We build vacuum wafer-handling tools and sell them to chip makers and research labs. We need a drive unit that turns the linkage arm in a load lock about one vertical axis.

1. Volume: 300 a year. Aim for 2,500 euro each in parts and labour.
2. Motion: at least 300 degrees of turn at 160 degrees/s, with 10 N m continuous and 30 N m peak, round the clock. Lost motion is 3 arcmin at most.
3. Arm: arm, fork and wafer weigh 3 kg, with their centre of mass up to 250 mm off the axis. The arm's hub is 12 mm high below its link. It has a 25 mm pilot hole, six M5 screws on a 34 mm circle and a 4 mm dowel.
4. Supply: our 200 V amplifier runs a 50 W servo motor with a 16-bit serial absolute encoder. Its controller is set for 101 motor turns to one arm turn. Our harness ends in a four-way round plug, MS shell 16, and a nine-way D-sub socket.
5. Chamber floor: up to 85 mm thick, with a 134 mm bore and its own O-ring of 148 mm mean diameter. On a 170 mm circle, seen from below, it has four M8 threads at 15, 105, 195 and 285 degrees, and three 8.2 mm locating holes, 9 mm deep, at 0, 120 and 240 degrees. The unit goes in from above.
6. Size: 210 mm across on the floor, arm face at most 50 mm above it, 250 mm depth below it, 10 kg.
7. Vacuum: no grease may reach the chamber. We must be able to leak-test the shaft's sealing in place, from below, through an M5 fitting.
8. Handling: when the unit is laid output side down, a non-marking rest should share its weight with the rim.
9. The motor and wiring need a cover that comes off without tools and takes a 60 N sideways push.
10. Our shop does precision turning, milling and grinding. It has no form grinder, and one fitter assembles the units.

**Design reasoning**

**What the axis has to carry**

The axis is vertical, so weight does not turn it, and no brake is needed. Taken as a point, the 3 kg at 250 mm has an inertia of 3 × 0.25² = 0.19 kg m². Reaching 160 degrees/s (2.8 rad/s) in 0.1 s takes 5.3 N m, well inside the 30 N m peak. The tilting moment is 3 × 9.81 × 0.25 = 7.4 N m.

Air pressure adds two loads. On a 45 mm shaft it pushes 160 N into the chamber. On the floor's 148 mm O-ring it lifts the whole unit with 1.74 kN, or 435 N for each M8 bolt.

**Everything in line through a 134 mm bore**

A motor beside the reducer would suit a shallow space, but a 40 mm motor next to a 125 mm reducer cannot pass the bore. Output, reducer and motor therefore stand on one axis. A 190 mm flange lies on the floor, and the rest hangs below it. The largest diameter below the floor is the cover's mouth, 132 mm, which leaves 1 mm all round.

The shaft seals sit down inside the flange and its neck instead of in a tower above it. This keeps the arm face 41 mm above the floor.

**101 turns with little lost motion**

A two-stage planetary gearbox is the familiar choice. With 0.07 mm of tooth play at a ring gear of 42 mm radius, it loses 0.07 / 42 rad = 5.7 arcmin, nearly twice the limit. A single cycloidal stage needs 102 pins. On an 84 mm circle their pitch would be 2.6 mm, too little for 3 mm pins.

I use a spur stage followed by a cycloidal one. A 12-tooth sun drives two 30-tooth planets of module 1. Each planet turns a crank, and the cranks swing two 39-lobe discs inside 40 pins. The ratio is 1 + 40 × 30 / 12 = 101. The discs stand half a turn apart, so their swinging masses oppose each other.

Lost motion adds up as follows:
- lobes: 2 × 0.007 mm over a lever of 39 × 0.8 = 31.2 mm, 1.5 arcmin
- needles: 0.003 mm at 21 mm, 0.5 arcmin
- crank bearing seats: 0.002 mm at 21 mm, 0.3 arcmin
- spur teeth: 0.07 mm at 15 mm, divided by 40, 0.4 arcmin

Unrounded, they total 2.8 arcmin. It relies on ring pins, needles and bearings picked by grade.

**Motor torque at the arm**

The bought 50 W servo gives 0.159 N m rated and 0.477 N m peak at 3,000 rpm. With an assumed efficiency of 0.7, the arm gets 0.159 × 101 × 0.7 = 11.2 N m, and 33.7 N m at peak. Its speed is 3,000 × 6 / 101 = 178 degrees/s.

At peak, each of the four crank bearings takes 33.7 / (4 × 0.021) = 400 N of tangential load from the torque. The pins also push each disc sideways, so I allow 800 N on each eccentric of the cranks. If a single ring pin carried the whole torque, I estimate about 1,400 MPa of contact stress at rated torque and 2,500 MPa at peak, still to be tested. Bearing steel at 60 HRC bears 1,500 MPa continuously and 4,000 MPa for a moment.

**Lobes and grooves without a form grinder**

The discs are 100Cr6, milled with stock, hardened and then ground. A flat wheel generates each flank in successive cuts. It needs somewhere to run out, so every root has a 2 mm hole.

The case is 42CrMo4. One ground broach cuts all 40 pin grooves at a stroke, and the bearing seats are then ground true to them. The steel is not hardened afterwards, so the grooves keep their pitch.

Cranks, planets and input shaft are case-hardened 16MnCr5. Carrier and hold plate are finished as a pair, because both cranks pass through the two plates and both discs at once.

**Holding the arm upright**

Two angular-contact bearings, 70 × 90 × 10, hold the carrier back to back. Their centres are 26 mm apart, so the tilt puts 7.4 / 0.026 = 285 N on each. A shim ground to the gap measured in each unit preloads them. The hold plate is a push fit with two jacking threads, so the shim can be changed.

**Keeping grease out and the vacuum testable**

A magnetic-fluid feedthrough would seal well, but it is a costly bought unit against a 2,500 euro aim. The shaft's surface moves at only 3.1 rad/s × 22.5 mm = 0.07 m/s, which suits lip seals.

From the chamber there are two vacuum seals with a lantern ring between them, then a space open to the air, then a grease seal. Grease that passes its seal leaves through a 4 mm vent before it meets the vacuum seals.

The floor's bore hides the neck, so a side port there could not be reached. Drillings lead the space between the vacuum seals through flange and case to an M5 port in the motor plate. The port lies 94 mm below the sealing face. Its 14 mm spot face starts at 87 mm, clear of an 85 mm floor.

**Housing, cover and leads**

Flange and motor plate are turned from 6061, which keeps the mass down. Six M6 screws clamp the case between them and reach 12.8 mm into the flange.

Three 7075 posts carry an ABS cover on thumb screws. The cover is moulded, because one tool gives the recessed connector flat, the pads and the draft.

Neither motor lead crosses a moving joint. Both wind round the boss and plug into keyed sockets on the cover's floor, so the cover can be unplugged and taken away. The two connectors sit on the recessed flat, inside the cover's round outline.

**One fitter's order of work**

1. Build discs, cranks and crank bearings as a set. Slide it into carrier and case, then add the ring pins, upper bearing, shim and hold plate.
2. Press on the planets and screw on the output shaft.
3. Lower the reducer into the flange, and close it with the motor plate.
4. Fit the vacuum seals and lantern ring from outside, in view, then the seal cover.
5. Clamp the input shaft to the motor and lower both. The gear teeth have pointed ends, so the sun turns itself into mesh.
6. Fill with grease, leak-test, then fit posts and cover.

Of the shaft seals, only the two vacuum seals go in from the chamber side. To drift the old ones out, or to change the grease seal, the reducer has to come out of the flange.

**Check against the brief**

- Cost: not costed. The standard motor, lip seals, one drawing for both discs and no new grinder serve it. The cover's mould is a large outlay for 300 a year.
- Turn: met, 330 degrees against 300. Software alone limits it; there is no hard stop.
- Speed: met, 178 degrees/s against 160.
- Torque: 11.2 and 33.7 N m calculated; to be tested, since the efficiency is assumed.
- Round-the-clock life, seals included: to be tested, with the cover on, since it holds in the motor's heat.
- Lost motion: 2.8 arcmin as drawn, against 3; to be tested. The broach's pitch and the paired grinding have to be proved on the first pieces.
- Arm: the interface is met, with a 25 mm pilot, six M5 threads on 34 mm and a 4 mm dowel hole. At rest the 3 kg puts 285 N on each main bearing, besides the 160 N of air pressure along the axis; tilt at the fork is to be tested. The link passes 2 mm over the rest pegs.
- Supply, ratio and connectors: met, with a 200 V 50 W motor, 16-bit encoder, 101 turns, four-pin shell 16 and nine-pin male D-sub. There is no output encoder or home switch, so position depends on the motor's encoder and its backup battery.
- Floor interface: met. 132 mm passes the 134 mm bore, the 8 mm pins reach 7.5 mm into their 9 mm deep holes, and the M8 holes lie at the given angles. The port's fitting goes in after the unit is bolted down.
- Size: met, 190 mm across (limit 210), arm face at 41 mm (50), 223 mm below the floor with thumb screws (250).
- Mass: estimated at 8.6 kg without grease and leads; to be weighed.
- Vacuum: the test port is met, an M5 thread 9 mm below the thickest floor; leak rate and grease tightness are to be tested. Each locating pin has a 2 mm hole right through, since the blind hole behind it would otherwise trap air and slow pumping.
- Rest: met. Two acetal pegs, 25 mm high, share the weight with the rim. With one peg alone, the shaft's nose, which stands out 19 mm, could touch the bench. The second peg stands 162 degrees round from the first, not quite opposite. The edges that the pegs stand on are then 7 mm behind the axis and 101 mm from the point where the rim touches. The nose's edge is 82 mm from that point and has 25 × 82 / 101 = 20.3 mm of room, so it stays clear. As the axis lies in front of both pegs, the unit cannot balance on them alone.
- Cover: it comes off without tools. With 20 N on each post, the stud's 4.6 mm neck sees 20 × 109 / 9.6 = 230 MPa, against about 500 MPa yield. A push at the edge of the flat, 45 mm off the axis, also twists the cover: one post then takes up to 20 + 60 × 45 / (3 × 56.5) = 36 N, or 410 MPa. The moulding itself is to be tested.
- Shop: no form grinder is needed, but broaching, gear cutting, hardening and moulding have to be bought in and priced. Whether one fitter can build 300 a year has to be timed on the first units.

design.py (build123d, millimetres) builds the pieces and their assembly, and ends with product, the parts list, where each made piece names the folder of its shop programs. Its other words: bodies: what moves as one, the first standing still; joins: how the copies of a body hold; joints: a tree, each at 0 in the pose drawn; flexible: thin and springy; loops: pins that close a linkage; couples: gears, screws, belts and cables; cables: drawn only; order: each copy with the way it comes from, and how far; show: about six seconds of the product at work; stands: false if it is held, hung or bolted down; mounted: what a wall, door or bench holds; beside: lies by the product; part_of: the larger machine; yearly: how many are made in a year; spec: the ratings, loads, sizes and flows of such a product; drives: what moves each axis; tools: tool points with their payload; tolerances: datums, sizes and fits that matter, by piece. Part 1 of 3:

FILE: design.py
"""Single-axis vacuum drive unit for a wafer transfer arm: 50 W servo motor, 101:1 two-stage cycloidal reducer, sealed output shaft."""
import math

from build123d import *


# Levels (Z_) are measured along the axis from the flange's outer face toward the motor; angles from the first case screw.
SLIP = 0.03  # clearance of a slip fit or a pilot, off the shaft
PRESS, BEARING_FIT, PLANET_FIT = 0.03, 0.01, 0.015  # interference of a pin, of a bearing ring (m5, N7) and of a planet on its crank
EDGE, RELIEF_DEPTH, RELIEF_W = 0.5, 0.4, 1  # lead-in and broken edge; run-out beside a ground shoulder
CLEAR = {3: 3.4, 4: 4.5, 5: 5.5, 6: 6.6}
PITCH = {3: 0.5, 4: 0.7, 5: 0.8, 6: 1.0}
KNURL_GROOVES = 36

# Flange with neck and collar
FLANGE_D, FLANGE_T, FLANGE_EDGE = 190, 26, 1
NECK_D = 127
COLLAR_D, Z_COLLAR, Z_COLLAR_TOP = 131, 55, 66
MOUNT_PCD, MOUNT_HOLE_D, MOUNT_ANGLES = 170, 9, (15, 105, 195, 285)  # M8 bolts into the chamber floor
PIN_ANGLES = (0, 120, 240)
PIN_D, PIN_TIP_D, PIN_H, PIN_LAND = 8, 5, 7.5, 1.5
PIN_SHANK_D, PIN_SHANK_L, PIN_SEAT_D, PIN_SEAT_DEPTH = 6, 10, 9, 1
PIN_VENT_D = 2  # right through each pin, to let the air out of the blind hole behind it
PEG_D, PEG_L, PEG_R, PEG_ANGLES = 14, 25, 87, (330, 168)  # not quite opposite: laid down, the unit leans on both pegs and the rim, with the shaft's nose clear
PEG_BORE_D, PEG_GRIP = 9.5, 12
NECK_BORE_D = 94

# Output seals, 45 x 62 x 8. From the chamber: vacuum seal, pumped space, vacuum seal, space open to the air, grease seal
JOURNAL_D, SEAL_D, SEAL_W, SHAFT_HOLE_D = 45, 62, 8, 47
SPACER_W, SPACER_GROOVE_D, SPACER_GROOVE_W, SPACER_HOLE_D, SPACER_HOLE_ANGLES = 6, 59, 3, 2, (0, 90, 180, 270)
WEB_BORE_D, WEB_W = 55, 6  # the seals stand 3.5 into this bore, so that a drift can push them out
SEAL_COVER_D, SEAL_COVER_T, SEAL_COVER_SPIGOT, SEAL_COVER_PCD, SEAL_COVER_JACK_ANGLES = 88, 5, 2, 76, (30, 210)
SIX = tuple(range(0, 360, 60))
SEAL_COVER_H = SEAL_COVER_T + SEAL_COVER_SPIGOT
SEAL_ROOM = 0.6  # 0.3 for each vacuum seal's width, DIN 3760: the cover seats on the flange and keeps the seals in without clamping them
Z_SEAL = SEAL_COVER_H + SEAL_ROOM
Z_SEAL_SHOULDER = Z_SEAL + 2 * SEAL_W + SPACER_W
Z_GREASE_SEAL = Z_SEAL_SHOULDER + WEB_W
Z_NECK_FLOOR = Z_GREASE_SEAL + SEAL_W
Z_PUMPED, Z_VENT = Z_SEAL + SEAL_W + SPACER_W / 2, Z_SEAL_SHOULDER + WEB_W / 2
VENT_ANGLE, VENT_D = 156, 4  # lets out what passes the grease seal, short of the vacuum seals

# The neck hangs in the chamber floor's bore, so the pumped space is led on through neck and case to an M5 port in the motor plate's side.
# That lies 94 under the sealing face: the fitting of a roughing line or leak detector, and its spanner, clear a floor of 85
PORT_ANGLE, PORT_Z, PORT_FACE_D, PORT_FACE_DEPTH, PORT_TAP_DEPTH = VENT_ANGLE + 180, 19, 14, 0.5, 6
PASSAGE_R, PASSAGE_D, CASE_PASSAGE_D, RISER_LEAN = 57, 3, 4, 10
FEED_SLOPE, FEED_GROOVE_W, FEED_FLOOR_W = 30, SPACER_W, 1
PASSAGE_RING, PASSAGE_GROOVE_W, PASSAGE_GROOVE_DEPTH = (4.5, 1.5), 2, 1.15  # at each end of the case an O-ring, squeezed 23%, lies round a land that holds it against the vacuum
PASSAGE_GROOVE_D = PASSAGE_RING[0] + PASSAGE_GROOVE_W

# Reducer case
CASE_D, CASE_SHOWN, BAND_D, BAND_W = 125, 35, 124.5, 20
REGISTER, CASE_MOUTH_D = 4, 94
CASE_L = CASE_SHOWN + 2 * REGISTER
Z_CASE = Z_COLLAR_TOP - REGISTER
Z_MID = Z_CASE + CASE_L / 2
BOLT_PCD, BOLT_L, WASHER_T, LOCK_WASHER_T = 113, 85, 1.6, 1.6
CASE_DOWEL_D, CASE_DOWEL_L, CASE_DOWEL_ANGLE = 6, 60, 90
ORING_BORE, ORING_CORD, GROOVE_W, GROOVE_DEPTH = 99, 2, 2.8, 1.5
GROOVE_D = ORING_BORE + ORING_CORD
CASE_PASSAGE_ANGLES = (PORT_ANGLE, 2 * CASE_DOWEL_ANGLE - PORT_ANGLE)  # one for each way up that the dowel lets the case in

# Cycloidal stage
RING_PINS, RING_PCD, RING_PIN_D, RING_PIN_L, LAND_D = 40, 84, 3, 15.8, 84.6
LOBES, THROW = RING_PINS - 1, 0.8
FLANK_FOOT, ROOT_PCD, ROOT_D = 0.11, 79.5, 2  # under its steepest point, this share of a lobe from the root, the flank runs straight into the wheel's run-out
DISC_PITCH, DISC_T, DISC_HOLE_D = 8, 7.9, 14
MAIN_BEARING, CRANK_BEARING = (70, 90, 10), (10, 22, 6)  # angular contact 7814 and 7900; each pair is preloaded by a shim, and has no play
CAGE_BORE, CAGE_D = 14, 18  # needle cage K14x18x8
THRUST_D, THRUST_T, THRUST_HUB_D, THRUST_HUB_L, THRUST_EDGE = 20, 2.5, 13.5, 1, 0.2  # the washer's face covers the cage's whole orbit of 19.6
ECCENTRIC_PROUD = 0.3  # holds the washers off the discs, which run between carrier and hold plate
# The flank play takes up 0.002 in the ground lobes, 0.003 in the grooves' pitch and 0.002 of run-out in the seats and journals.
# Lost motion at the output is 2.7 arcmin: 1.5 from the lobes, 0.5 from the needles, 0.3 from the crank bearings' seats and 0.4 from the spur teeth.
FLANK_PLAY, NEEDLE_PLAY, SEAT_PLAY = 0.007, 0.003, 0.002  # ring pins, needles and bearings are picked by grade to the measured pieces
# Needles and bearings are sold at or under their size, so the faces that they are picked to may stray only toward more metal.
ECCENTRIC_BAND, NEEDLE_BORE_BAND, CRANK_SEAT_BAND, MAIN_SEAT_BAND = (0, 0.005), (-0.005, 0), (-0.006, 0), (-0.01, 0)
CRANK_POSITION = 0.007  # zone of each crank seat and needle bore: the two cranks pass through carrier, discs and hold plate at once
HOLD_PLAY = 0.005  # the second main bearing is a push fit on the hold plate, which thus comes off to change the shim
ECCENTRIC_D, MAIN_SEAT_D, CRANK_SEAT_D = CAGE_BORE - NEEDLE_PLAY, MAIN_BEARING[1] - BEARING_FIT, CRANK_BEARING[1] + SEAT_PLAY
MAIN_JOURNAL_D, HOLD_JOURNAL_D, CRANK_JOURNAL_D = MAIN_BEARING[0] + BEARING_FIT, MAIN_BEARING[0] - HOLD_PLAY, CRANK_BEARING[0] + BEARING_FIT
Z_DISCS, Z_HOLD = Z_MID - DISC_PITCH, Z_MID + DISC_PITCH

# Spur stage
MODULE, SUN_TEETH, PLANET_TEETH, SHIFT, BACKLASH = 1, 12, 30, 0.3, 0.035
CRANK_R, CRANK_ANGLES = MODULE * (SUN_TEETH + PLANET_TEETH) / 2, (0, 180)
PLANET_W, SUN_W, PLANET_BORE = 7, 7.5, 8
PLANET_POINT, SUN_POINT = 1.5, 2  # the teeth's facing ends are pointed this deep, and turn the sun into mesh as the motor goes in
KEY_W, KEY_L, KEY_DEPTH, KEYWAY_DEPTH = 2, 6, 1.2, 1  # DIN 6885; the key times the planet to the eccentrics
CLIP_GROOVE_D, CLIP_T, CLIP_GROOVE_W, STUB_D, STUB_L = 6, 0.7, 0.75, 7.5, 3  # E-clip DIN 6799 6
RATIO = 1 + RING_PINS * PLANET_TEETH / SUN_TEETH

# Carrier and hold plate are a matched pair. Screwed together, they are reamed for their dowels; then both journals are ground between centres, and the cranks' seats from these
CARRIER_T, HOLD_T, RIM_D, MIDDLE_HOLE_D = 17.5, 13.5, 76, 14
SHIM_T, SHIM_BLANK_T = 1.5, 2  # each shim is ground from its blank to the gap measured in its unit
PILLAR_R, PILLAR_W, PILLAR_ARC, PILLAR_ANGLES = 24, 16, 50, (90, 270)
PILLAR_SCREW_ANGLES = tuple(a + side * PILLAR_ARC / 2 for a in PILLAR_ANGLES for side in (-1, 1))
WINDOW_W = PILLAR_W + 2 * THROW + 1
CRANK_SEAT_DEPTH = ECCENTRIC_PROUD + THRUST_T + CRANK_BEARING[2]
CIRCLIP_D, CIRCLIP_T, CIRCLIP_GROOVE_W = 23, 1, 1.1  # DIN 472 22
JACK_R = 30  # two M4 jacking threads in the hold plate, over the pillars
RECESS_D, RECESS_DEPTH = 40, 3
DOWEL_D, PILLAR_DOWEL_L, OUTPUT_DOWEL_L = 4, 20, 10
PILLAR_DOWEL_RADII, PILLAR_DOWEL_HOLE_D = (PILLAR_R, 21), DOWEL_D - 0.01  # unequal, so that the pair goes together one way only, and tight in both, so that it has no play
PILLAR_DOWELS = list(zip(PILLAR_DOWEL_RADII, PILLAR_ANGLES))
PAIR_CENTRE_D, SHOULDER_STOCK = 16, 0.1  # a 60 degree centre at each end of the pair; each journal's run-out stands this far off its ground shoulder
PAIR_CENTRE_DEPTH = (PAIR_CENTRE_D - MIDDLE_HOLE_D) / 2 / math.tan(math.radians(30))
HEAD_BORE_D, HEAD_BORE_DEPTH = 9.5, 5.5
Z_CARRIER = Z_DISCS - CARRIER_T
Z_PLANET = Z_HOLD + HOLD_T + 1
Z_CRANK = Z_DISCS - CRANK_SEAT_DEPTH

# Output shaft
OUTPUT_FLANGE_D, OUTPUT_FLANGE_T, OUTPUT_PCD, OUTPUT_DOWEL_ANGLE = 72, 7, 60, 60
OUTPUT_SCREW_ANGLES = tuple(a + 30 for a in SIX)
# Arm face: pilot 25 h6, six M5 and a dowel on PCD 34. The arm's hub is 12 high or more, so that its link passes 2 over the pegs at every angle.
OUTPUT_PROUD, PILOT_D, PILOT_L, ARM_PCD, ARM_DOWEL_ANGLE = 15, 25, 4, 34, 150
NOSE_D, NOSE_L = 41, 7.5  # lead-in of 15 degrees for the seals' lips, ISO 6194
OUTPUT_BORE_D, OUTPUT_BORE_DEPTH, OUTPUT_SPIGOT = 35, 60, 2.5
OUTPUT_L = Z_CARRIER + OUTPUT_PROUD

# Motor plate with boss
PLATE_D, PLATE_H, PLATE_COLLAR_D, PLATE_COLLAR_H = 126, 30, 130, 9.5
BOSS_D, BOSS_H = 53, 29
PLUG_R, PLUG_ANGLES, PLUG_D, PLUG_L, PLUG_PROUD = 37, (135, 240), 10, 8, 1  # grease goes in at one, and air or old grease out at the other
GEAR_ROOM_D, GEAR_ROOM_H, INPUT_SEAL, INPUT_SEAL_TOP = 94, 16, (17, 32, 7), 34
WEEP_D, WEEP_DEPTH = 2.5, 4  # drains the boss beside the motor's pilot, its lowest place in service
Z_PLATE = Z_COLLAR_TOP + CASE_SHOWN
Z_PLATE_TOP = Z_PLATE + PLATE_H
Z_MOTOR = Z_PLATE_TOP + BOSS_H

# Servo motor, 40 mm frame: pilot 30 h7, two holes on PCD 46, shaft 6 h6 x 25
MOTOR_W, MOTOR_L, MOTOR_FLANGE_T, MOTOR_BRACKET_H, MOTOR_BODY_H = 40, 77, 5, 9, 45
MOTOR_BODY_W, MOTOR_CORNER_R, MOTOR_ANGLE = 39, 7, 150
MOTOR_PILOT_D, MOTOR_PILOT_H, MOTOR_PCD, MOTOR_SHAFT_D, MOTOR_SHAFT_L = 30, 2.5, 46, 6, 25
MOTOR_HOLE_ANGLES, MOTOR_SCALLOP_R, CAP_SCREW_ANGLES, CAP_SCREW_R = (-45, 135), 3.8, (60, 240), 19
PRY_ANGLES, PRY_R, PRY_D, PRY_H = (50, 230), 25, 3.5, 3.5  # notches in the seam under the cap
MOTOR_SCREW_ANGLES = tuple(MOTOR_ANGLE + a for a in MOTOR_HOLE_ANGLES)
POWER_OUTLET, ENCODER_OUTLET = (30, 49.5, 30.5, 14), (57, 75.5, 29.5, 12)  # from, to, reach, width
OUTLET_FOOT, OUTLET_STEP, POWER_OUTLET_EDGE, ENCODER_OUTLET_EDGE, OUTLET_NOTCH = MOTOR_BODY_W / 2 + 2, 4.5, 1.5, 2.5, (2.7, 6.5)
OUTLET_HEAD_D, OUTLET_HEAD_H = 3.6, 1.5
OUTLET_R, POWER_CABLE_D, ENCODER_CABLE_D = 26, 7, 6
STATOR_D, STATOR_BORE, STATOR_FROM, STATOR_TO, ENCODER_ROOM_D = 35, 17, 10, 38, 35
MOTOR_BEARING, MOTOR_BEARING_LEVELS, CODE_DISC_Z, ENCODER_BOARD_Z = (6, 15, 5), (1, 40), 56, 60

# Input shaft: the sun and its clamp in one piece, carried by the motor's shaft. The two planets' tooth forces cancel, and don't bend it
Z_INPUT = Z_PLANET
INPUT_NECK_D, INPUT_NECK_L, NECK_CORNER, INPUT_CONE_D, INPUT_CONE_L = 10, 10, 0.8, 15, 4  # room for the hob, then the seal's lead-in
GUIDE_D, GUIDE_T, GUIDE_LEAD, GUIDE_GAP = MOTOR_PILOT_D - 0.6, 2, 1, 1.5  # this collar leads the sun through the seal, and slings off what leaks past it
HUB_D, HUB_GAP, SLIT_W, SLIT_DEPTH, CENTRE_HOLE_D = 20, 1.5, 1, 13, 4
INPUT_L = Z_MOTOR - MOTOR_PILOT_H - HUB_GAP - Z_INPUT
HUB_SCREW_R, HUB_SCREW_Z, HUB_HEAD_SEAT, HUB_HEAD_D = 6.2, INPUT_L - 5, 3.5, 6

# Posts
POST_D, POST_L, POST_FOOT_D, POST_FOOT_L = 7.5, 109, 9.5, 25
POST_AF, POST_FLAT_FROM, POST_FLAT_TO = 8, 10, 21
POST_ANGLES, POST_CLOCKING = (30, 150, 270), (150, 170, 262)
POST_STUD_L, POST_BORE_DEPTH, POST_TAP_DEPTH = 12, 7.5, 16  # a thumb screw's thread lies free in the plain bore when it is undone

# Cover, with its flat toward +X
COVER_MOUTH_D, COVER_BASE_D, COVER_H, COVER_WALL, COVER_CORNER_R = 132, 126, 114, 2, 4
PANEL_X, PANEL_DRAFT, COVER_BAND, PANEL_BLEND = 46, 1, 16, 2
ROUND_PLUG_Z, DSUB_Z = 73, 42
THUMB_ANGLES, SPARE_THUMB_ANGLE = (45, 165, 285), 225  # three meet the posts
PAD_D, PAD_H, INSERT_D = 10, 2, 5
THUMB_HEAD_D, THUMB_HEAD_H, THUMB_STANDOFF = 13, 5, 10  # on the bench each screw is run back into its insert's thread
THUMB_WAIST_L, THUMB_THREAD_L = 12, 6  # the screw floats 8 in its insert, and leaves the post's thread after 6.5
ROUND_SHELL_D, ROUND_FLANGE_W, ROUND_FLANGE_T, ROUND_HOLES, ROUND_REAR_D = 25.4, 32.5, 3, 24.6, 22  # MS3102A shell 16
DSUB_HOLES, DSUB_FLANGE_T, DSUB_REAR, DSUB_WINDOW = 25, 1, (19.3, 10.7), (20.5, 11.4)  # D-sub shell E to IEC 60807-3, and its cut-out for front mounting
DSUB_SHELL, DSUB_SHELL_H, DIMPLE_PITCH, DIMPLE_R, DIMPLE_DEPTH = (18.6, 9.2), 6, 4, 1.5, 0.3
REAR_L, ROUND_CUPS_D, DSUB_CUPS, EARTH_NOTCH_R = 4, 19, (16, 7.4, 2), 3.6
NUT_PLATE_T, NUT_PLATE_W, NUT_PLATE_RIM = 2, 38, 5
BOOT_WALL, BOOT_FROM, POWER_TAIL_Z, ENCODER_TAIL_Z, POWER_TAIL_D, ENCODER_TAIL_D = 1.2, -5, -15.5, -11, 6, 5  # levels under the flat's outer face
NUT_T, TOOTHED_WASHER_T, TAG_T, TAG_REACH, TAG_BARREL_D, TAG_BARREL_L, EARTH_LEAD_D = 2.4, 0.4, 0.8, 5.3, 3.6, 7, 2
POWER_WAYS, ENCODER_WAYS, SOCKET_L, SOCKET_DEPTH, SOCKET_WALL, LEAD_PLUG_L = (10, 10), (13, 7), 22, 9, 1, 10  # the plugs of the motor's leads
SOCKET_X, SOCKET_Y, LATCH_W, LATCH_AT, LATCH_H = -13, 36, 4, 5, 0.6

TURN = 270 - sum(PEG_ANGLES) / 2  # both pegs touch the bench
RIM_Y = FLANGE_D / 2 - FLANGE_EDGE
LEAN = math.degrees(math.atan2(PEG_L, RIM_Y - PEG_R * math.sin(math.radians(PEG_ANGLES[0] + TURN)) - PEG_D / 2 + EDGE))
UNIT = Pos(0, 0, RIM_Y * math.sin(math.radians(LEAN))) * Rot(-LEAN, 0, 0) * Rot(0, 0, TURN)
COVER_AT, COVER_TURN = (127.5, 77), 196
COVER = Pos(*COVER_AT, THUMB_HEAD_H + THUMB_STANDOFF) * Rot(0, 0, COVER_TURN)
PANEL = Pos(PANEL_X, 0, 0) * Rot(0, PANEL_DRAFT, 0)

UPWARD = (Align.CENTER, Align.CENTER, Align.MIN)
DOWNWARD = (Align.CENTER, Align.CENTER, Align.MAX)


def polar(r, angle, z=0):
    return (r * math.cos(math.radians(angle)), r * math.sin(math.radians(angle)), z)


def circle_of(r, angles, z=0):
    return [polar(r, a, z) for a in angles]


def chamfered(profile):
    """The corners (diameter, z) of a turned profile whose rows are (diameter, z) or (diameter, z, chamfer)."""
    corners = []
    for k, (d, z, *edge) in enumerate(profile):
        if not edge:
            corners.append((d, z))
            continue
        for other in (profile[k - 1], profile[(k + 1) % len(profile)]):
            share = edge[0] / math.hypot((other[0] - d) / 2, other[1] - z)
            corners.append((d + (other[0] - d) * share, z + (other[1] - z) * share))
    return corners


def half_section(profile):
    return Plane.XZ * Face(Wire.make_polygon([(d / 2, z) for d, z in chamfered(profile)]))


def ring_section(bore, outside, low, high):
    return half_section([(bore, low), (outside, low), (outside, high), (bore, high)])


def relief_section(d, z, width=RELIEF_W):
    """A round-bottomed run-out for the grinding wheel in a journal of diameter d, with its middle at z."""
    with BuildSketch(Plane.XZ) as section:
        with Locations((d / 2 - RELIEF_DEPTH + width, z)):
            SlotOverall(2 * width, width)
    return section.sketch


def drilled(d, depth, mouth=0.3):
    """A hole down from z = 0 with a chamfered mouth and a 140 degree point."""
    return Solid.revolve(half_section([(0, 0), (d + 2 * mouth, 0), (d, -mouth), (d, -depth), (0, -depth - d / 2 * math.tan(math.radians(20)))]), 360, Axis.Z)


def tap_drill_depth(d, depth):
    return depth + 3 * PITCH[d]


def tapped(d, depth):
    """A blind thread down from z = 0, with its core hole three pitches deeper."""
    core, bottom = d - PITCH[d], tap_drill_depth(d, depth)
    rows = [(0, 0), (d + 0.4, 0), (d, -0.2), (d, -depth), (core, -depth), (core, -bottom), (0, -bottom - core / 2 * math.tan(math.radians(20)))]
    return Solid.revolve(half_section(rows), 360, Axis.Z)


def passage(depth, point=118):
    """A drilling of the pumped line, down from z = 0, with a sharp mouth."""
    tip = depth + PASSAGE_D / 2 / math.tan(math.radians(point / 2))
    return Solid.revolve(half_section([(0, 1), (PASSAGE_D, 1), (PASSAGE_D, -depth), (0, -tip)]), 360, Axis.Z)


def passage_groove():
    return Solid.revolve(ring_section(PASSAGE_GROOVE_D - PASSAGE_GROOVE_W, PASSAGE_GROOVE_D + PASSAGE_GROOVE_W, -PASSAGE_GROOVE_DEPTH, 0), 360, Axis.Z)


def from_below(points):
    return [Pos(*p) * Rot(180, 0, 0) for p in points]


def lobe_point(t, out=0):
    """The disc's flank, t lobes on from the root on +X: the pins' trochoid less the pin's radius and the play. With out, a point that far off it."""
    angle = 360 * t / LOBES
    centre, swing = Vector(polar(RING_PCD / 2, angle)), Vector(polar(THROW, RING_PINS * angle))
    return centre - swing + (centre - swing * RING_PINS).normalized() * (out - RING_PIN_D / 2 - FLANK_PLAY)


def lobe_normal(t):
    return lobe_point(t, 1) - lobe_point(t)


FLANK_STOPS = (FLANK_FOOT, 0.14, 0.3, 0.4)
LOBE_STOPS = FLANK_STOPS + tuple(1 - t for t in FLANK_STOPS[::-1])  # seven arcs follow a lobe within 0.0004


def lobed_outline():
    """The straight feet of two flanks meet in a vee, whose point the run-out takes away."""
    normal, edges = lobe_normal(FLANK_FOOT), []
    vee = lambda k: polar(lobe_point(FLANK_FOOT).dot(normal) / normal.X, 360 * k / LOBES)
    for k in range(LOBES):
        arcs = [Edge.make_three_point_arc(*(lobe_point(k + t) for t in (a, (a + b) / 2, b))) for a, b in zip(LOBE_STOPS, LOBE_STOPS[1:])]
        edges += [Edge.make_line(vee(k), arcs[0] @ 0), *arcs, Edge.make_line(arcs[-1] @ 1, vee(k + 1))]
    return Face(Wire(edges))


def gear_outline(teeth, shift):
    """Involute teeth of 20 degrees, the first on +X."""
    pressure, pitch_r = math.radians(20), MODULE * teeth / 2
    base, tip, root = pitch_r * math.cos(pressure), pitch_r + MODULE * (1 + shift), pitch_r - MODULE * (1.25 - shift)
    involute = lambda a: math.tan(a) - a
    half = lambda r: math.degrees((MODULE * (math.pi / 2 + 2 * shift * math.tan(pressure)) - BACKLASH) / (2 * pitch_r) + involute(pressure) - involute(math.acos(min(base / r, 1))))
    foot = root + 0.35 * MODULE
    flank = [(r, half(r)) for r in (foot + (tip - foot) * k / 5 for k in range(6))]
    edges = []
    for k in range(teeth):
        a, step = 360 * k / teeth, 360 / teeth
        edges += [Edge.make_spline([Vector(polar(r, a - h)) for r, h in flank]),
                  Edge.make_three_point_arc(polar(tip, a - half(tip)), polar(tip, a), polar(tip, a + half(tip))),
                  Edge.make_spline([Vector(polar(r, a + h)) for r, h in flank[::-1]]),
                  Edge.make_three_point_arc(polar(foot, a + half(foot)), polar(root, a + step / 2), polar(foot, a + step - half(foot)))]
    return Face(Wire(edges))


def gap_angles(teeth):
    return [360 * (k + 0.5) / teeth for k in range(teeth)]


def vee_groove(depth, start, end):
    """A 90 degree groove under z = 0, along X. It begins with the cutter's cone."""
    side = depth + 0.2
    half = [(start, 0, -depth), (start, side, side - depth), (start, 0, side - depth)]
    cone = Solid.revolve(Face(Wire.make_polygon(half)), 180, Axis((start, 0, 0), (0, 0, 1)))
    return Solid.extrude(Face(Wire.make_polygon(half[:2] + [(start, -side, side - depth)])), (end - start, 0, 0)) + cone


def crank_bore(length, groove):
    """A crank's seat, straight through so that carrier and hold plate can be ground in line. The circlip's groove begins at that level."""
    top = groove + CIRCLIP_GROOVE_W
    rows = [(0, 0), (CRANK_SEAT_D + 2 * EDGE, 0), (CRANK_SEAT_D, EDGE), (CRANK_SEAT_D, groove), (CIRCLIP_D, groove), (CIRCLIP_D, top), (CRANK_SEAT_D, top),
            (CRANK_SEAT_D, length - EDGE), (CRANK_SEAT_D + 2 * EDGE, length), (0, length)]
    return Solid.revolve(half_section(rows), 360, Axis.Z)


def pillar_outline(width):
    with BuildSketch() as outline:
        for angle in PILLAR_ANGLES:
            SlotArc(Edge.make_circle(PILLAR_R, start_angle=angle - PILLAR_ARC / 2, end_angle=angle + PILLAR_ARC / 2), width)
    return outline.sketch


# ---- Made pieces ----

FLANGE_OUTSIDE = [(FLANGE_D, 0, FLANGE_EDGE), (FLANGE_D, FLANGE_T, FLANGE_EDGE), (NECK_D, FLANGE_T), (NECK_D, Z_COLLAR), (COLLAR_D, Z_COLLAR), (COLLAR_D, Z_COLLAR_TOP, EDGE)]
FLANGE_NECK_BORE = [(CASE_D, Z_COLLAR_TOP, EDGE), (CASE_D, Z_CASE), (NECK_BORE_D, Z_CASE, EDGE), (NECK_BORE_D, Z_NECK_FLOOR),
                    (SEAL_D, Z_NECK_FLOOR, 1), (SEAL_D, Z_GREASE_SEAL), (WEB_BORE_D, Z_GREASE_SEAL)]
FLANGE_SEAL_BORE = [(WEB_BORE_D, Z_SEAL_SHOULDER), (SEAL_D, Z_SEAL_SHOULDER), (SEAL_D, SEAL_COVER_T, 1), (SEAL_COVER_D, SEAL_COVER_T), (SEAL_COVER_D, 0, EDGE)]
# A groove round the lantern ring keeps a passing seal off the feed hole's edge, and its flank is square to that hole.
FEED_FLOOR_D = SEAL_D + (FEED_GROOVE_W - FEED_FLOOR_W) * math.tan(math.radians(FEED_SLOPE))
FEED_GROOVE = [(SEAL_D, Z_PUMPED - FEED_GROOVE_W / 2), (FEED_FLOOR_D, Z_PUMPED - FEED_FLOOR_W / 2), (FEED_FLOOR_D, Z_PUMPED + FEED_FLOOR_W / 2), (SEAL_D, Z_PUMPED + FEED_GROOVE_W / 2)]
FEED_R = FEED_FLOOR_D / 2 - math.tan(math.radians(FEED_SLOPE))
FEED = Rot(0, 0, PORT_ANGLE) * Pos(FEED_R, 0, Z_PUMPED + FEED_FLOOR_W / 2 + 1) * Rot(0, -90 - FEED_SLOPE, 0)  # on that flank, 1 from the floor, with Z out of the metal
FEED_DEPTH = (PASSAGE_R - FEED_R) / math.cos(math.radians(FEED_SLOPE))
NECK_PASSAGE_DEPTH = Z_CASE - (FEED * Pos(0, 0, -FEED_DEPTH)).position.Z + 2
VENT, VENT_DEPTH = Rot(0, 0, VENT_ANGLE) * Pos(NECK_D / 2, 0, Z_VENT) * Rot(0, 90, 0), (NECK_D - WEB_BORE_D) / 2 + 1
BOLT_TAP_DEPTH, SEAL_COVER_TAP_DEPTH, PEG_TAP_DEPTH, CASE_DOWEL_DEPTH, PIN_HOLE_DEPTH = 15, 9, 10, 10, 12


def make_flange():
    with BuildPart() as flange:
        revolve(half_section(FLANGE_OUTSIDE + FLANGE_NECK_BORE + FLANGE_SEAL_BORE), Axis.Z)
        revolve(ring_section(GROOVE_D - GROOVE_W, GROOVE_D + GROOVE_W, Z_CASE - GROOVE_DEPTH, Z_CASE), Axis.Z, mode=Mode.SUBTRACT)
        with Locations(*circle_of(MOUNT_PCD / 2, MOUNT_ANGLES, FLANGE_T)):
            add(drilled(MOUNT_HOLE_D, FLANGE_T + 1), mode=Mode.SUBTRACT)
        with Locations(*circle_of(MOUNT_PCD / 2, PIN_ANGLES, FLANGE_T)):
            Cylinder(PIN_SEAT_D / 2, PIN_SEAT_DEPTH, align=DOWNWARD, mode=Mode.SUBTRACT)
        with Locations(*circle_of(MOUNT_PCD / 2, PIN_ANGLES, FLANGE_T - PIN_SEAT_DEPTH)):
            add(drilled(PIN_SHANK_D, PIN_HOLE_DEPTH), mode=Mode.SUBTRACT)
        with Locations(*circle_of(BOLT_PCD / 2, SIX, Z_CASE)):
            add(tapped(6, BOLT_TAP_DEPTH), mode=Mode.SUBTRACT)
        with Locations(polar(BOLT_PCD / 2, CASE_DOWEL_ANGLE, Z_CASE)):
            add(drilled(CASE_DOWEL_D, CASE_DOWEL_DEPTH), mode=Mode.SUBTRACT)
        with Locations(*from_below(circle_of(SEAL_COVER_PCD / 2, SIX, SEAL_COVER_T))):
            add(tapped(4, SEAL_COVER_TAP_DEPTH), mode=Mode.SUBTRACT)
        with Locations(*from_below(circle_of(PEG_R, PEG_ANGLES))):
            add(tapped(5, PEG_TAP_DEPTH), mode=Mode.SUBTRACT)
        revolve(half_section(FEED_GROOVE), Axis.Z, mode=Mode.SUBTRACT)
        with Locations(FEED):
            add(passage(FEED_DEPTH), mode=Mode.SUBTRACT)
        with Locations(polar(PASSAGE_R, PORT_ANGLE, Z_CASE)):
            add([passage(NECK_PASSAGE_DEPTH, 140), passage_groove()], mode=Mode.SUBTRACT)
        with Locations(VENT):
            Cylinder(VENT_D / 2, VENT_DEPTH, align=DOWNWARD, mode=Mode.SUBTRACT)
    return flange.part


PIN_PROFILE = [(PIN_VENT_D, -PIN_SHANK_L), (PIN_SHANK_D + PRESS, -PIN_SHANK_L, EDGE), (PIN_SHANK_D + PRESS, 0), (PIN_D, 0), (PIN_D, PIN_SEAT_DEPTH + PIN_LAND),
               (PIN_TIP_D, PIN_SEAT_DEPTH + PIN_H), (PIN_VENT_D, PIN_SEAT_DEPTH + PIN_H)]


def make_locating_pin():
    with BuildPart() as pin:
        revolve(half_section(PIN_PROFILE), Axis.Z)
    return pin.part


PEG_PROFILE = [(CLEAR[5], 0), (PEG_D, 0, EDGE), (PEG_D, PEG_L, EDGE), (PEG_BORE_D, PEG_L), (PEG_BORE_D, PEG_GRIP), (CLEAR[5], PEG_GRIP)]


def make_peg():
    with BuildPart() as peg:
        revolve(half_section(PEG_PROFILE), Axis.Z)
    return peg.part


SEAL_COVER_PROFILE = [(SHAFT_HOLE_D, 0, EDGE), (SEAL_COVER_D - 0.4, 0, EDGE), (SEAL_COVER_D - 0.4, SEAL_COVER_T, EDGE), (SEAL_D - 0.06, SEAL_COVER_T),
                      (SEAL_D - 0.06, SEAL_COVER_H, EDGE), (SHAFT_HOLE_D, SEAL_COVER_H, EDGE)]
SUNK_HEAD_D = 8.96  # ISO 10642 M4


def make_seal_cover():
    """Two of its screws, run into the M4 jacking threads, lift it out of its recess."""
    with BuildPart() as cover:
        revolve(half_section(SEAL_COVER_PROFILE), Axis.Z)
        with Locations(*from_below(circle_of(SEAL_COVER_PCD / 2, SIX))):
            CounterSinkHole(CLEAR[4] / 2, SUNK_HEAD_D / 2, SEAL_COVER_H, 90)
        with Locations(*from_below(circle_of(SEAL_COVER_PCD / 2, SEAL_COVER_JACK_ANGLES))):
            add(drilled(4, SEAL_COVER_H, 0.2), mode=Mode.SUBTRACT)
    return cover.part


SPACER_PROFILE = [(54, 0), (SEAL_D - 0.1, 0, EDGE), (SEAL_D - 0.1, SPACER_W, EDGE), (54, SPACER_W)]


def make_seal_spacer():
    """A lantern ring: its groove and holes join the space between the vacuum seals to the feed hole, however it is turned."""
    with BuildPart() as spacer:
        revolve(half_section(SPACER_PROFILE), Axis.Z)
        revolve(ring_section(SPACER_GROOVE_D, SEAL_D, (SPACER_W - SPACER_GROOVE_W) / 2, (SPACER_W + SPACER_GROOVE_W) / 2), Axis.Z, mode=Mode.SUBTRACT)
        with Locations(*[Pos(0, 0, SPACER_W / 2) * Rot(0, 0, a) * Rot(0, 90, 0) for a in SPACER_HOLE_ANGLES]):
            Cylinder(SPACER_HOLE_D / 2, SEAL_D, align=UPWARD, mode=Mode.SUBTRACT)
    return spacer.part


MAIN_SEAT_Z = DISC_PITCH + MAIN_BEARING[2]
CASE_OUTSIDE = [(CASE_D - SLIP, -CASE_L / 2, EDGE), (CASE_D - SLIP, -BAND_W / 2), (BAND_D, 0.5 - BAND_W / 2),
                (BAND_D, BAND_W / 2 - 0.5), (CASE_D - SLIP, BAND_W / 2), (CASE_D - SLIP, CASE_L / 2, EDGE)]
CASE_BORE = [(CASE_MOUTH_D, CASE_L / 2, EDGE), (CASE_MOUTH_D, MAIN_SEAT_Z + 1), (MAIN_SEAT_D, MAIN_SEAT_Z + 1, EDGE), (MAIN_SEAT_D, DISC_PITCH), (LAND_D, DISC_PITCH)]


def make_case():
    """Its origin is the middle of the pin ring."""
    with BuildPart() as case:
        revolve(half_section(CASE_OUTSIDE + CASE_BORE + [(d, -z, *edge) for d, z, *edge in CASE_BORE[::-1]]), Axis.Z)
        with PolarLocations(RING_PCD / 2, RING_PINS):
            Cylinder(RING_PIN_D / 2, 2 * DISC_PITCH, mode=Mode.SUBTRACT)
        with Locations(*circle_of(BOLT_PCD / 2, SIX, CASE_L / 2)):
            add(drilled(CLEAR[6], CASE_L + 1), mode=Mode.SUBTRACT)
        with Locations(polar(BOLT_PCD / 2, CASE_DOWEL_ANGLE, CASE_L / 2)):
            add(drilled(CASE_DOWEL_D, CASE_L + 1), mode=Mode.SUBTRACT)
        with Locations(*circle_of(PASSAGE_R, CASE_PASSAGE_ANGLES)):
            Cylinder(CASE_PASSAGE_D / 2, CASE_L, mode=Mode.SUBTRACT)
    return case.part


def make_disc():
    """Both discs are this piece, half a turn apart."""
    # Bearing steel, 60 HRC all through, which bears 1500 MPa for good and 4000 for a moment. Were one pin to carry the whole reducer, it would see 1420 at rated torque and 2460 at peak.
    with BuildPart() as disc:
        extrude(lobed_outline(), DISC_T, dir=(0, 0, 1))
        with PolarLocations(ROOT_PCD / 2, LOBES):
            Cylinder(ROOT_D / 2, DISC_T, align=UPWARD, mode=Mode.SUBTRACT)
        extrude(pillar_outline(WINDOW_W), DISC_T, dir=(0, 0, 1), mode=Mode.SUBTRACT)
        with Locations((0, 0, DISC_T)):
            Hole(DISC_HOLE_D / 2)
        with Locations(*circle_of(CRANK_R, CRANK_ANGLES, DISC_T), *from_below(circle_of(CRANK_R, CRANK_ANGLES))):
            CounterSinkHole(CAGE_D / 2, CAGE_D / 2 + 0.3, DISC_T, 90)
    return disc.part


CRANK_SHOULDER_Z, PLANET_SEAT_D = Z_PLANET - Z_CRANK, PLANET_BORE + PLANET_FIT
CRANK_CLIP_Z = CRANK_SHOULDER_Z + PLANET_W
CRANK_L = CRANK_CLIP_Z + STUB_L
CRANK_PROFILE = [(0, 0), (CRANK_JOURNAL_D, 0, EDGE), (CRANK_JOURNAL_D, CRANK_SHOULDER_Z, 0.3), (PLANET_SEAT_D, CRANK_SHOULDER_Z), (PLANET_SEAT_D, CRANK_CLIP_Z, 0.3)]
CRANK_STUB = [(CLIP_GROOVE_D, CRANK_CLIP_Z), (CLIP_GROOVE_D, CRANK_CLIP_Z + CLIP_GROOVE_W), (STUB_D, CRANK_CLIP_Z + CLIP_GROOVE_W), (STUB_D, CRANK_L, EDGE), (0, CRANK_L)]
ECCENTRIC_L, CRANK_MID = DISC_PITCH + ECCENTRIC_PROUD, CRANK_SEAT_DEPTH + DISC_PITCH
ECCENTRIC_ENDS = (CRANK_MID - ECCENTRIC_L, CRANK_MID + ECCENTRIC_L)
ECCENTRICS = ((THROW, ECCENTRIC_ENDS[0]), (-THROW, CRANK_MID))  # offset along X, lower face
CRANK_RELIEFS = (ECCENTRIC_ENDS[0] - RELIEF_W / 2, ECCENTRIC_ENDS[1] + RELIEF_W / 2)
KEY_FLOOR, KEY_Z = PLANET_BORE / 2 - KEY_DEPTH, CRANK_SHOULDER_Z + PLANET_W / 2


def key_outline():
    with BuildSketch(Plane.YZ.offset(KEY_FLOOR)) as outline:
        with Locations((0, KEY_Z)):
            SlotOverall(KEY_L, KEY_W, rotation=90)
    return outline.sketch


def make_crank():
    with BuildPart() as crank:
        revolve(half_section(CRANK_PROFILE + CRANK_STUB), Axis.Z)
        for z in CRANK_RELIEFS:
            revolve(relief_section(CRANK_JOURNAL_D, z), Axis.Z, mode=Mode.SUBTRACT)
        with Locations(*[(x, 0, z) for x, z in ECCENTRICS]):
            Cylinder(ECCENTRIC_D / 2, ECCENTRIC_L, align=UPWARD)
        chamfer([e for e in crank.edges().filter_by(GeomType.CIRCLE) if abs(2 * e.radius - ECCENTRIC_D) < 0.01 and any(abs(e.arc_center.Z - z) < 0.01 for z in ECCENTRIC_ENDS)], 0.3)
        extrude(key_outline(), KEY_W, dir=(1, 0, 0), mode=Mode.SUBTRACT)
    return crank.part


THRUST_BORE, THRUST_FACE_T = CRANK_JOURNAL_D + SLIP, THRUST_T - THRUST_HUB_L
THRUST_OUTSIDE = [(THRUST_D, 0, THRUST_EDGE), (THRUST_D, THRUST_FACE_T, THRUST_EDGE), (THRUST_HUB_D, THRUST_FACE_T, EDGE), (THRUST_HUB_D, THRUST_T)]


def make_thrust_washer():
    """Its face guides a needle cage. Its hub sits on the journal beyond the run-out, bears on the bearing's inner ring alone, and keeps the face 1 off the outer ring."""
    with BuildPart() as washer:
        revolve(half_section(THRUST_OUTSIDE + [(THRUST_BORE, THRUST_T, THRUST_EDGE), (THRUST_BORE, 0, THRUST_EDGE)]), Axis.Z)
    return washer.part


PLANET_TIP_D, SUN_TIP_D = MODULE * (PLANET_TEETH + 2 - 2 * SHIFT), MODULE * (SUN_TEETH + 2 + 2 * SHIFT)
PLANET_POINT_R, PLANET_LEAD = PLANET_TIP_D / 2 - 2.5 * MODULE, 0.3


def make_planet():
    with BuildPart() as planet:
        extrude(gear_outline(PLANET_TEETH, -SHIFT), PLANET_W, dir=(0, 0, 1))
        with Locations((0, 0, PLANET_W), *from_below([(0, 0, 0)])):
            CounterSinkHole(PLANET_BORE / 2, PLANET_BORE / 2 + PLANET_LEAD, PLANET_W, 90)
        Box(PLANET_BORE / 2 + KEYWAY_DEPTH, KEY_W, PLANET_W, align=(Align.MIN, Align.CENTER, Align.MIN), mode=Mode.SUBTRACT)
        with Locations(*[Pos(0, 0, PLANET_W) * Rot(0, 0, a) for a in gap_angles(PLANET_TEETH)]):
            add(vee_groove(PLANET_POINT, PLANET_POINT_R, PLANET_TIP_D / 2 + 1), mode=Mode.SUBTRACT)
    return planet.part


INPUT_CONE_Z, GUIDE_Z = SUN_W + INPUT_NECK_L, Z_PLATE + INPUT_SEAL_TOP + GUIDE_GAP - Z_INPUT
HUB_FLOOR_Z = Z_MOTOR - MOTOR_SHAFT_L - Z_INPUT
INPUT_STEM = [(INPUT_NECK_D, SUN_W), (INPUT_NECK_D, INPUT_CONE_Z, NECK_CORNER), (INPUT_CONE_D, INPUT_CONE_Z), (INPUT_SEAL[0], INPUT_CONE_Z + INPUT_CONE_L), (INPUT_SEAL[0], GUIDE_Z), (GUIDE_D, GUIDE_Z, GUIDE_LEAD)]
INPUT_HUB = [(GUIDE_D, GUIDE_Z + GUIDE_T, 0.3), (HUB_D, GUIDE_Z + GUIDE_T, EDGE), (HUB_D, INPUT_L, EDGE)]
INPUT_BORE = [(MOTOR_SHAFT_D, INPUT_L, EDGE), (MOTOR_SHAFT_D, HUB_FLOOR_Z), (0, HUB_FLOOR_Z), (0, SUN_W)]


def make_input_shaft():
    """The motor's shaft stops on the bore's floor, and two screws draw the slit end shut on it."""
    with BuildPart() as shaft:
        extrude(gear_outline(SUN_TEETH, SHIFT), SUN_W, dir=(0, 0, 1))
        revolve(half_section([(0, 0), (CENTRE_HOLE_D, 0), (0, CENTRE_HOLE_D / 2 * math.sqrt(3))]), Axis.Z, mode=Mode.SUBTRACT)
        with Locations(*[Rot(180, 0, a) for a in gap_angles(SUN_TEETH)[:SUN_TEETH // 2]]):
            add(vee_groove(SUN_POINT, -SUN_TIP_D, SUN_TIP_D), mode=Mode.SUBTRACT)
        revolve(half_section(INPUT_STEM + INPUT_HUB + INPUT_BORE), Axis.Z)
        revolve(relief_section(INPUT_SEAL[0], GUIDE_Z - RELIEF_W / 2), Axis.Z, mode=Mode.SUBTRACT)
        with Locations((0, 0, INPUT_L)):
            Box(HUB_D + 1, SLIT_W, SLIT_DEPTH, align=DOWNWARD, mode=Mode.SUBTRACT)
        for d, start in ((3, -HUB_D / 2), (CLEAR[3], 0), (HUB_HEAD_D, HUB_HEAD_SEAT)):
            with Locations(*[Pos(side * HUB_SCREW_R, start, HUB_SCREW_Z) * Rot(-90, 0, 0) for side in (-1, 1)]):
                Cylinder(d / 2, HUB_D, align=UPWARD, mode=Mode.SUBTRACT)
    return shaft.part


CARRIER_RIM_H = CARRIER_T - MAIN_BEARING[2]
PILLAR_TOP = CARRIER_T + 2 * DISC_PITCH
CARRIER_OUTSIDE = [(RIM_D, 0, EDGE), (RIM_D, CARRIER_RIM_H), (MAIN_JOURNAL_D, CARRIER_RIM_H), (MAIN_JOURNAL_D, CARRIER_T, EDGE)]
CARRIER_BORE = [(MIDDLE_HOLE_D, CARRIER_T), (MIDDLE_HOLE_D, RECESS_DEPTH + PAIR_CENTRE_DEPTH), (PAIR_CENTRE_D, RECESS_DEPTH), (RECESS_D, RECESS_DEPTH), (RECESS_D, 0, EDGE)]
CARRIER_RELIEF_Z = CARRIER_RIM_H + SHOULDER_STOCK + RELIEF_W / 2
CARRIER_GROOVE_Z = CARRIER_T - CRANK_SEAT_DEPTH - CIRCLIP_T
PILLAR_TAP_DEPTH, PILLAR_DOWEL_DEPTH, OUTPUT_TAP_DEPTH, OUTPUT_DOWEL_DEPTH = 10, 11, 9, 7


def make_carrier():
    with BuildPart() as carrier:
        revolve(half_section(CARRIER_OUTSIDE + CARRIER_BORE), Axis.Z)
        revolve(relief_section(MAIN_JOURNAL_D, CARRIER_RELIEF_Z), Axis.Z, mode=Mode.SUBTRACT)
        extrude(Pos(0, 0, CARRIER_T) * pillar_outline(PILLAR_W), 2 * DISC_PITCH, dir=(0, 0, 1))
        with Locations(*circle_of(CRANK_R, CRANK_ANGLES)):
            add(crank_bore(CARRIER_T, CARRIER_GROOVE_Z), mode=Mode.SUBTRACT)
        with Locations(*circle_of(PILLAR_R, PILLAR_SCREW_ANGLES, PILLAR_TOP)):
            add(tapped(5, PILLAR_TAP_DEPTH), mode=Mode.SUBTRACT)
        with Locations(*[polar(r, a, PILLAR_TOP) for r, a in PILLAR_DOWELS]):
            add(drilled(PILLAR_DOWEL_HOLE_D, PILLAR_DOWEL_DEPTH), mode=Mode.SUBTRACT)
        with Locations(*from_below(circle_of(OUTPUT_PCD / 2, OUTPUT_SCREW_ANGLES))):
            add(tapped(5, OUTPUT_TAP_DEPTH), mode=Mode.SUBTRACT)
        with Locations(*from_below([polar(OUTPUT_PCD / 2, OUTPUT_DOWEL_ANGLE)])):
            add(drilled(DOWEL_D, OUTPUT_DOWEL_DEPTH), mode=Mode.SUBTRACT)
    return carrier.part


HOLD_RIM_Z = MAIN_BEARING[2] + SHIM_T
HOLD_OUTSIDE = [(HOLD_JOURNAL_D, 0, EDGE), (HOLD_JOURNAL_D, HOLD_RIM_Z), (RIM_D, HOLD_RIM_Z), (RIM_D, HOLD_T, EDGE)]
HOLD_BORE = [(PAIR_CENTRE_D, HOLD_T), (MIDDLE_HOLE_D, HOLD_T - PAIR_CENTRE_DEPTH), (MIDDLE_HOLE_D, 0)]
HOLD_RELIEF_Z = HOLD_RIM_Z - SHOULDER_STOCK - RELIEF_W / 2
HOLD_GROOVE_Z = CRANK_SEAT_DEPTH + SHIM_T + CIRCLIP_T - CIRCLIP_GROOVE_W

def make_hold_plate():
    with BuildPart() as plate:
        revolve(half_section(HOLD_OUTSIDE + HOLD_BORE), Axis.Z)
        revolve(relief_section(HOLD_JOURNAL_D, HOLD_RELIEF_Z), Axis.Z, mode=Mode.SUBTRACT)
        with Locations(*circle_of(CRANK_R, CRANK_ANGLES)):
            add(crank_bore(HOLD_T, HOLD_GROOVE_Z), mode=Mode.SUBTRACT)
        with Locations(*circle_of(PILLAR_R, PILLAR_SCREW_ANGLES, HOLD_T)):
            CounterBoreHole(CLEAR[5] / 2, HEAD_BORE_D / 2, HEAD_BORE_DEPTH, HOLD_T)
        with Locations(*circle_of(JACK_R, PILLAR_ANGLES, HOLD_T)):
            add(drilled(4, HOLD_T + 1, 0.2), mode=Mode.SUBTRACT)
        with Locations(*from_below([polar(r, a) for r, a in PILLAR_DOWELS])):
            add(drilled(PILLAR_DOWEL_HOLE_D, HOLD_T + 1), mode=Mode.SUBTRACT)
    return plate.part


PRELOAD_SHIM, CRANK_SHIM = (MAIN_BEARING[0] + 0.4, RIM_D), (17.5, CRANK_BEARING[1] - 0.3)  # bore, outside


def make_preload_shim():
    """Preloads the two main bearings, back to back. Their widths may ask for up to 0.3 more."""
    return make_ring(*PRELOAD_SHIM, SHIM_T)


def make_crank_shim():
    """Preloads a crank's two bearings, face to face."""
    return make_ring(*CRANK_SHIM, SHIM_T)


OUTPUT_NECK_Z = OUTPUT_L - OUTPUT_FLANGE_T
OUTPUT_TOP = OUTPUT_L + OUTPUT_SPIGOT
OUTPUT_NOSE = [(0, -PILOT_L), (PILOT_D, -PILOT_L, EDGE), (PILOT_D, 0), (NOSE_D, 0), (JOURNAL_D, NOSE_L), (JOURNAL_D, OUTPUT_NECK_Z), (OUTPUT_FLANGE_D, OUTPUT_NECK_Z, EDGE)]
OUTPUT_HEAD = [(OUTPUT_FLANGE_D, OUTPUT_L, EDGE), (RECESS_D - SLIP, OUTPUT_L), (RECESS_D - SLIP, OUTPUT_TOP, EDGE), (OUTPUT_BORE_D, OUTPUT_TOP),
               (OUTPUT_BORE_D, OUTPUT_TOP - OUTPUT_BORE_DEPTH), (0, OUTPUT_TOP - OUTPUT_BORE_DEPTH)]
ARM_TAP_DEPTH, ARM_DOWEL_DEPTH, HEAD_DOWEL_DEPTH, OUTPUT_RELIEF_W = 9, 8, 5, 3


def make_output_shaft():
    """Its origin is the face that carries the arm. No hole passes from the vacuum side to the air side."""
    with BuildPart() as shaft:
        revolve(half_section(OUTPUT_NOSE + OUTPUT_HEAD), Axis.Z)
        revolve(relief_section(JOURNAL_D, OUTPUT_NECK_Z - OUTPUT_RELIEF_W / 2, OUTPUT_RELIEF_W), Axis.Z, mode=Mode.SUBTRACT)
        with Locations(*circle_of(OUTPUT_PCD / 2, OUTPUT_SCREW_ANGLES, OUTPUT_L)):
            Hole(CLEAR[5] / 2, OUTPUT_FLANGE_T)
        with Locations(polar(OUTPUT_PCD / 2, OUTPUT_DOWEL_ANGLE, OUTPUT_L)):
            add(drilled(DOWEL_D, HEAD_DOWEL_DEPTH), mode=Mode.SUBTRACT)
        with Locations(*from_below(circle_of(ARM_PCD / 2, SIX))):
            add(tapped(5, ARM_TAP_DEPTH), mode=Mode.SUBTRACT)
        with Locations(*from_below([polar(ARM_PCD / 2, ARM_DOWEL_ANGLE)])):
            add(drilled(DOWEL_D, ARM_DOWEL_DEPTH), mode=Mode.SUBTRACT)
    return shaft.part


BOSS_TOP = PLATE_H + BOSS_H
PLATE_OUTSIDE = [(PLATE_COLLAR_D, 0, EDGE), (PLATE_COLLAR_D, PLATE_COLLAR_H, EDGE), (PLATE_D, PLATE_COLLAR_H), (PLATE_D, PLATE_H, EDGE), (BOSS_D, PLATE_H), (BOSS_D, BOSS_TOP, 0.3)]
SEAT_MOUTH_D, SEAT_MOUTH_Z = INPUT_SEAL[1] + 3, INPUT_SEAL_TOP - INPUT_SEAL[2] - 1
PLATE_BOSS_BORE = [(MOTOR_PILOT_D, BOSS_TOP, EDGE)]
PLATE_GEAR_BORE = [(MOTOR_PILOT_D, INPUT_SEAL_TOP), (INPUT_SEAL[1], INPUT_SEAL_TOP), (INPUT_SEAL[1], SEAT_MOUTH_Z, 1), (SEAT_MOUTH_D, SEAT_MOUTH_Z), (SEAT_MOUTH_D, GEAR_ROOM_H, EDGE),
                   (GEAR_ROOM_D, GEAR_ROOM_H), (GEAR_ROOM_D, REGISTER, EDGE), (CASE_D, REGISTER), (CASE_D, 0, EDGE)]
PORT = Rot(0, 0, PORT_ANGLE) * Pos(PLATE_D / 2 - PORT_FACE_DEPTH, 0, PORT_Z) * Rot(0, 90, 0)  # on the port's face, with Z outward
RISER = Rot(0, 0, PORT_ANGLE) * Pos(PASSAGE_R, 0, REGISTER) * Rot(0, 180 - RISER_LEAN, 0)  # leans inward, to meet the port behind its thread
RISER_DEPTH = (PORT_Z - REGISTER) / math.cos(math.radians(RISER_LEAN))
WEEP, WEEP_L = Rot(0, 0, VENT_ANGLE) * Pos(BOSS_D / 2, 0, BOSS_TOP - WEEP_DEPTH) * Rot(0, 90, 0), (BOSS_D - MOTOR_PILOT_D) / 2 + 1
POST_HOLE_DEPTH, MOTOR_TAP_DEPTH = POST_STUD_L + 2, 9


def make_motor_plate():
    with BuildPart() as plate:
        revolve(half_section(PLATE_OUTSIDE + PLATE_BOSS_BORE + PLATE_GEAR_BORE), Axis.Z)
        revolve(ring_section(GROOVE_D - GROOVE_W, GROOVE_D + GROOVE_W, REGISTER, REGISTER + GROOVE_DEPTH), Axis.Z, mode=Mode.SUBTRACT)
        with Locations(*circle_of(BOLT_PCD / 2, SIX, PLATE_H)):
            Hole(CLEAR[6] / 2, PLATE_H - REGISTER)
        with Locations(*circle_of(BOLT_PCD / 2, POST_ANGLES, PLATE_H)):
            add(tapped(6, POST_HOLE_DEPTH), mode=Mode.SUBTRACT)
        with Locations(*circle_of(MOTOR_PCD / 2, MOTOR_SCREW_ANGLES, BOSS_TOP)):
            add(tapped(4, MOTOR_TAP_DEPTH), mode=Mode.SUBTRACT)
        with Locations(*circle_of(PLUG_R, PLUG_ANGLES, PLATE_H)):
            add(drilled(PLUG_D, PLATE_H - GEAR_ROOM_H + 1, EDGE), mode=Mode.SUBTRACT)
        with Locations(*from_below([polar(BOLT_PCD / 2, CASE_DOWEL_ANGLE, REGISTER)])):
            add(drilled(CASE_DOWEL_D, CASE_DOWEL_DEPTH), mode=Mode.SUBTRACT)
        with Locations(PORT):
            Cylinder(PORT_FACE_D / 2, 2 * PORT_FACE_DEPTH, align=UPWARD, mode=Mode.SUBTRACT)
            add(tapped(5, PORT_TAP_DEPTH), mode=Mode.SUBTRACT)
        with Locations(RISER):
            add(passage(RISER_DEPTH), mode=Mode.SUBTRACT)
        with Locations(*from_below([polar(PASSAGE_R, PORT_ANGLE, REGISTER)])):
            add(passage_groove(), mode=Mode.SUBTRACT)
        with Locations(WEEP):
            Cylinder(WEEP_D / 2, WEEP_L, align=DOWNWARD, mode=Mode.SUBTRACT)
    return plate.part


POST_RELIEF_D, POST_RELIEF_W = 4.6, 2
POST_PROFILE = [(0, -POST_STUD_L), (6, -POST_STUD_L, 0.7), (6, -POST_RELIEF_W), (POST_RELIEF_D, -POST_RELIEF_W), (POST_RELIEF_D, 0), (POST_FOOT_D, 0),
                (POST_FOOT_D, POST_FOOT_L, EDGE), (POST_D, POST_FOOT_L), (POST_D, POST_L, EDGE), (0, POST_L)]


def make_post():
    with BuildPart() as post:
        revolve(half_section(POST_PROFILE), Axis.Z)
        with Locations(*[(side * (POST_AF + 2) / 2, 0, POST_FLAT_FROM) for side in (-1, 1)]):
            Box(2, POST_FOOT_D, POST_FLAT_TO - POST_FLAT_FROM, align=UPWARD, mode=Mode.SUBTRACT)
        with Locations((0, 0, POST_L)):
            add(tapped(4, POST_TAP_DEPTH), mode=Mode.SUBTRACT)
            add(drilled(CLEAR[4], POST_BORE_DEPTH), mode=Mode.SUBTRACT)
    return post.part


def on_panel(across, height, out=0):
    """A place on the cover's flat; its Z points out of the cover and its X runs across."""
    return PANEL * Location(Plane((out, across, height), (0, 1, 0), (1, 0, 0)))


ROUND_SCREWS = [(x * ROUND_HOLES / 2, ROUND_PLUG_Z + y * ROUND_HOLES / 2) for x in (-1, 1) for y in (-1, 1)]
DSUB_SCREWS = [(x * DSUB_HOLES / 2, DSUB_Z) for x in (-1, 1)]
EARTH_SCREW, MOUNTING_SCREWS = ROUND_SCREWS[0], ROUND_SCREWS[1:]  # one corner of the receptacle is its earth stud, and clamps no plastic


def cover_body(inset):
    """The cup's outside, or with inset the room in it."""
    ledge = COVER_H - COVER_BAND + inset
    with BuildPart() as body:
        revolve(half_section([(0, inset), (COVER_BASE_D - 2 * inset, inset), (COVER_MOUTH_D - 2 * inset, COVER_H), (0, COVER_H)]), Axis.Z)
        with BuildSketch(Plane.XZ) as recess:
            slope = math.tan(math.radians(PANEL_DRAFT))
            Polygon((PANEL_X - inset - slope, -1), (COVER_MOUTH_D, -1), (COVER_MOUTH_D, ledge), (PANEL_X - inset + slope * ledge, ledge), align=None)
            fillet(recess.vertices().group_by(Axis.Y)[-1].sort_by(Axis.X)[0], PANEL_BLEND + 1 + inset)
        extrude(amount=COVER_MOUTH_D, both=True, mode=Mode.SUBTRACT)
        wall = body.faces().filter_by(GeomType.CONE)[0]
        fillet([e for e in wall.edges() if e.center().X > PANEL_X / 2 and inset + 1 < e.center().Z < COVER_H - 1 and e.geom_type != GeomType.LINE], PANEL_BLEND + COVER_WALL - inset)
        fillet(body.faces().sort_by(Axis.Z)[0].edges(), COVER_CORNER_R - inset)
    return body.part


INSERT_ANGLES = THUMB_ANGLES + (SPARE_THUMB_ANGLE,)


def cover_pads():
    with BuildPart() as pads:
        with Locations(*circle_of(BOLT_PCD / 2, INSERT_ANGLES, COVER_WALL + PAD_H)):
            Cone(PAD_D / 2 + 0.1, PAD_D / 2, PAD_H + 0.5, align=DOWNWARD)
    return pads.part


def connector_windows():
    """A wired connector passes its window from outside, the round one with its earth stud."""
    notch = ROUND_HOLES / 2 + EARTH_NOTCH_R
    with BuildSketch() as windows:
        with Locations((0, ROUND_PLUG_Z)):
            Circle(ROUND_REAR_D / 2 + 0.3)
            RectangleRounded(notch, notch, EARTH_NOTCH_R, align=Align.MAX)
        with Locations((0, DSUB_Z)):
            RectangleRounded(*DSUB_WINDOW, 2)
    return windows.sketch


def panel_openings():
    """The connectors' windows and screw holes, on the plane across the flat, just inside the wall."""
    windows = connector_windows()
    with BuildSketch(Plane.YZ.offset(PANEL_X - 2 * COVER_WALL)) as openings:
        add(windows)
        with Locations(*MOUNTING_SCREWS):
            Circle(CLEAR[3] / 2)
        with Locations((0, DSUB_Z)):
            SlotCenterToCenter(DSUB_HOLES, CLEAR[3])
    return openings.sketch
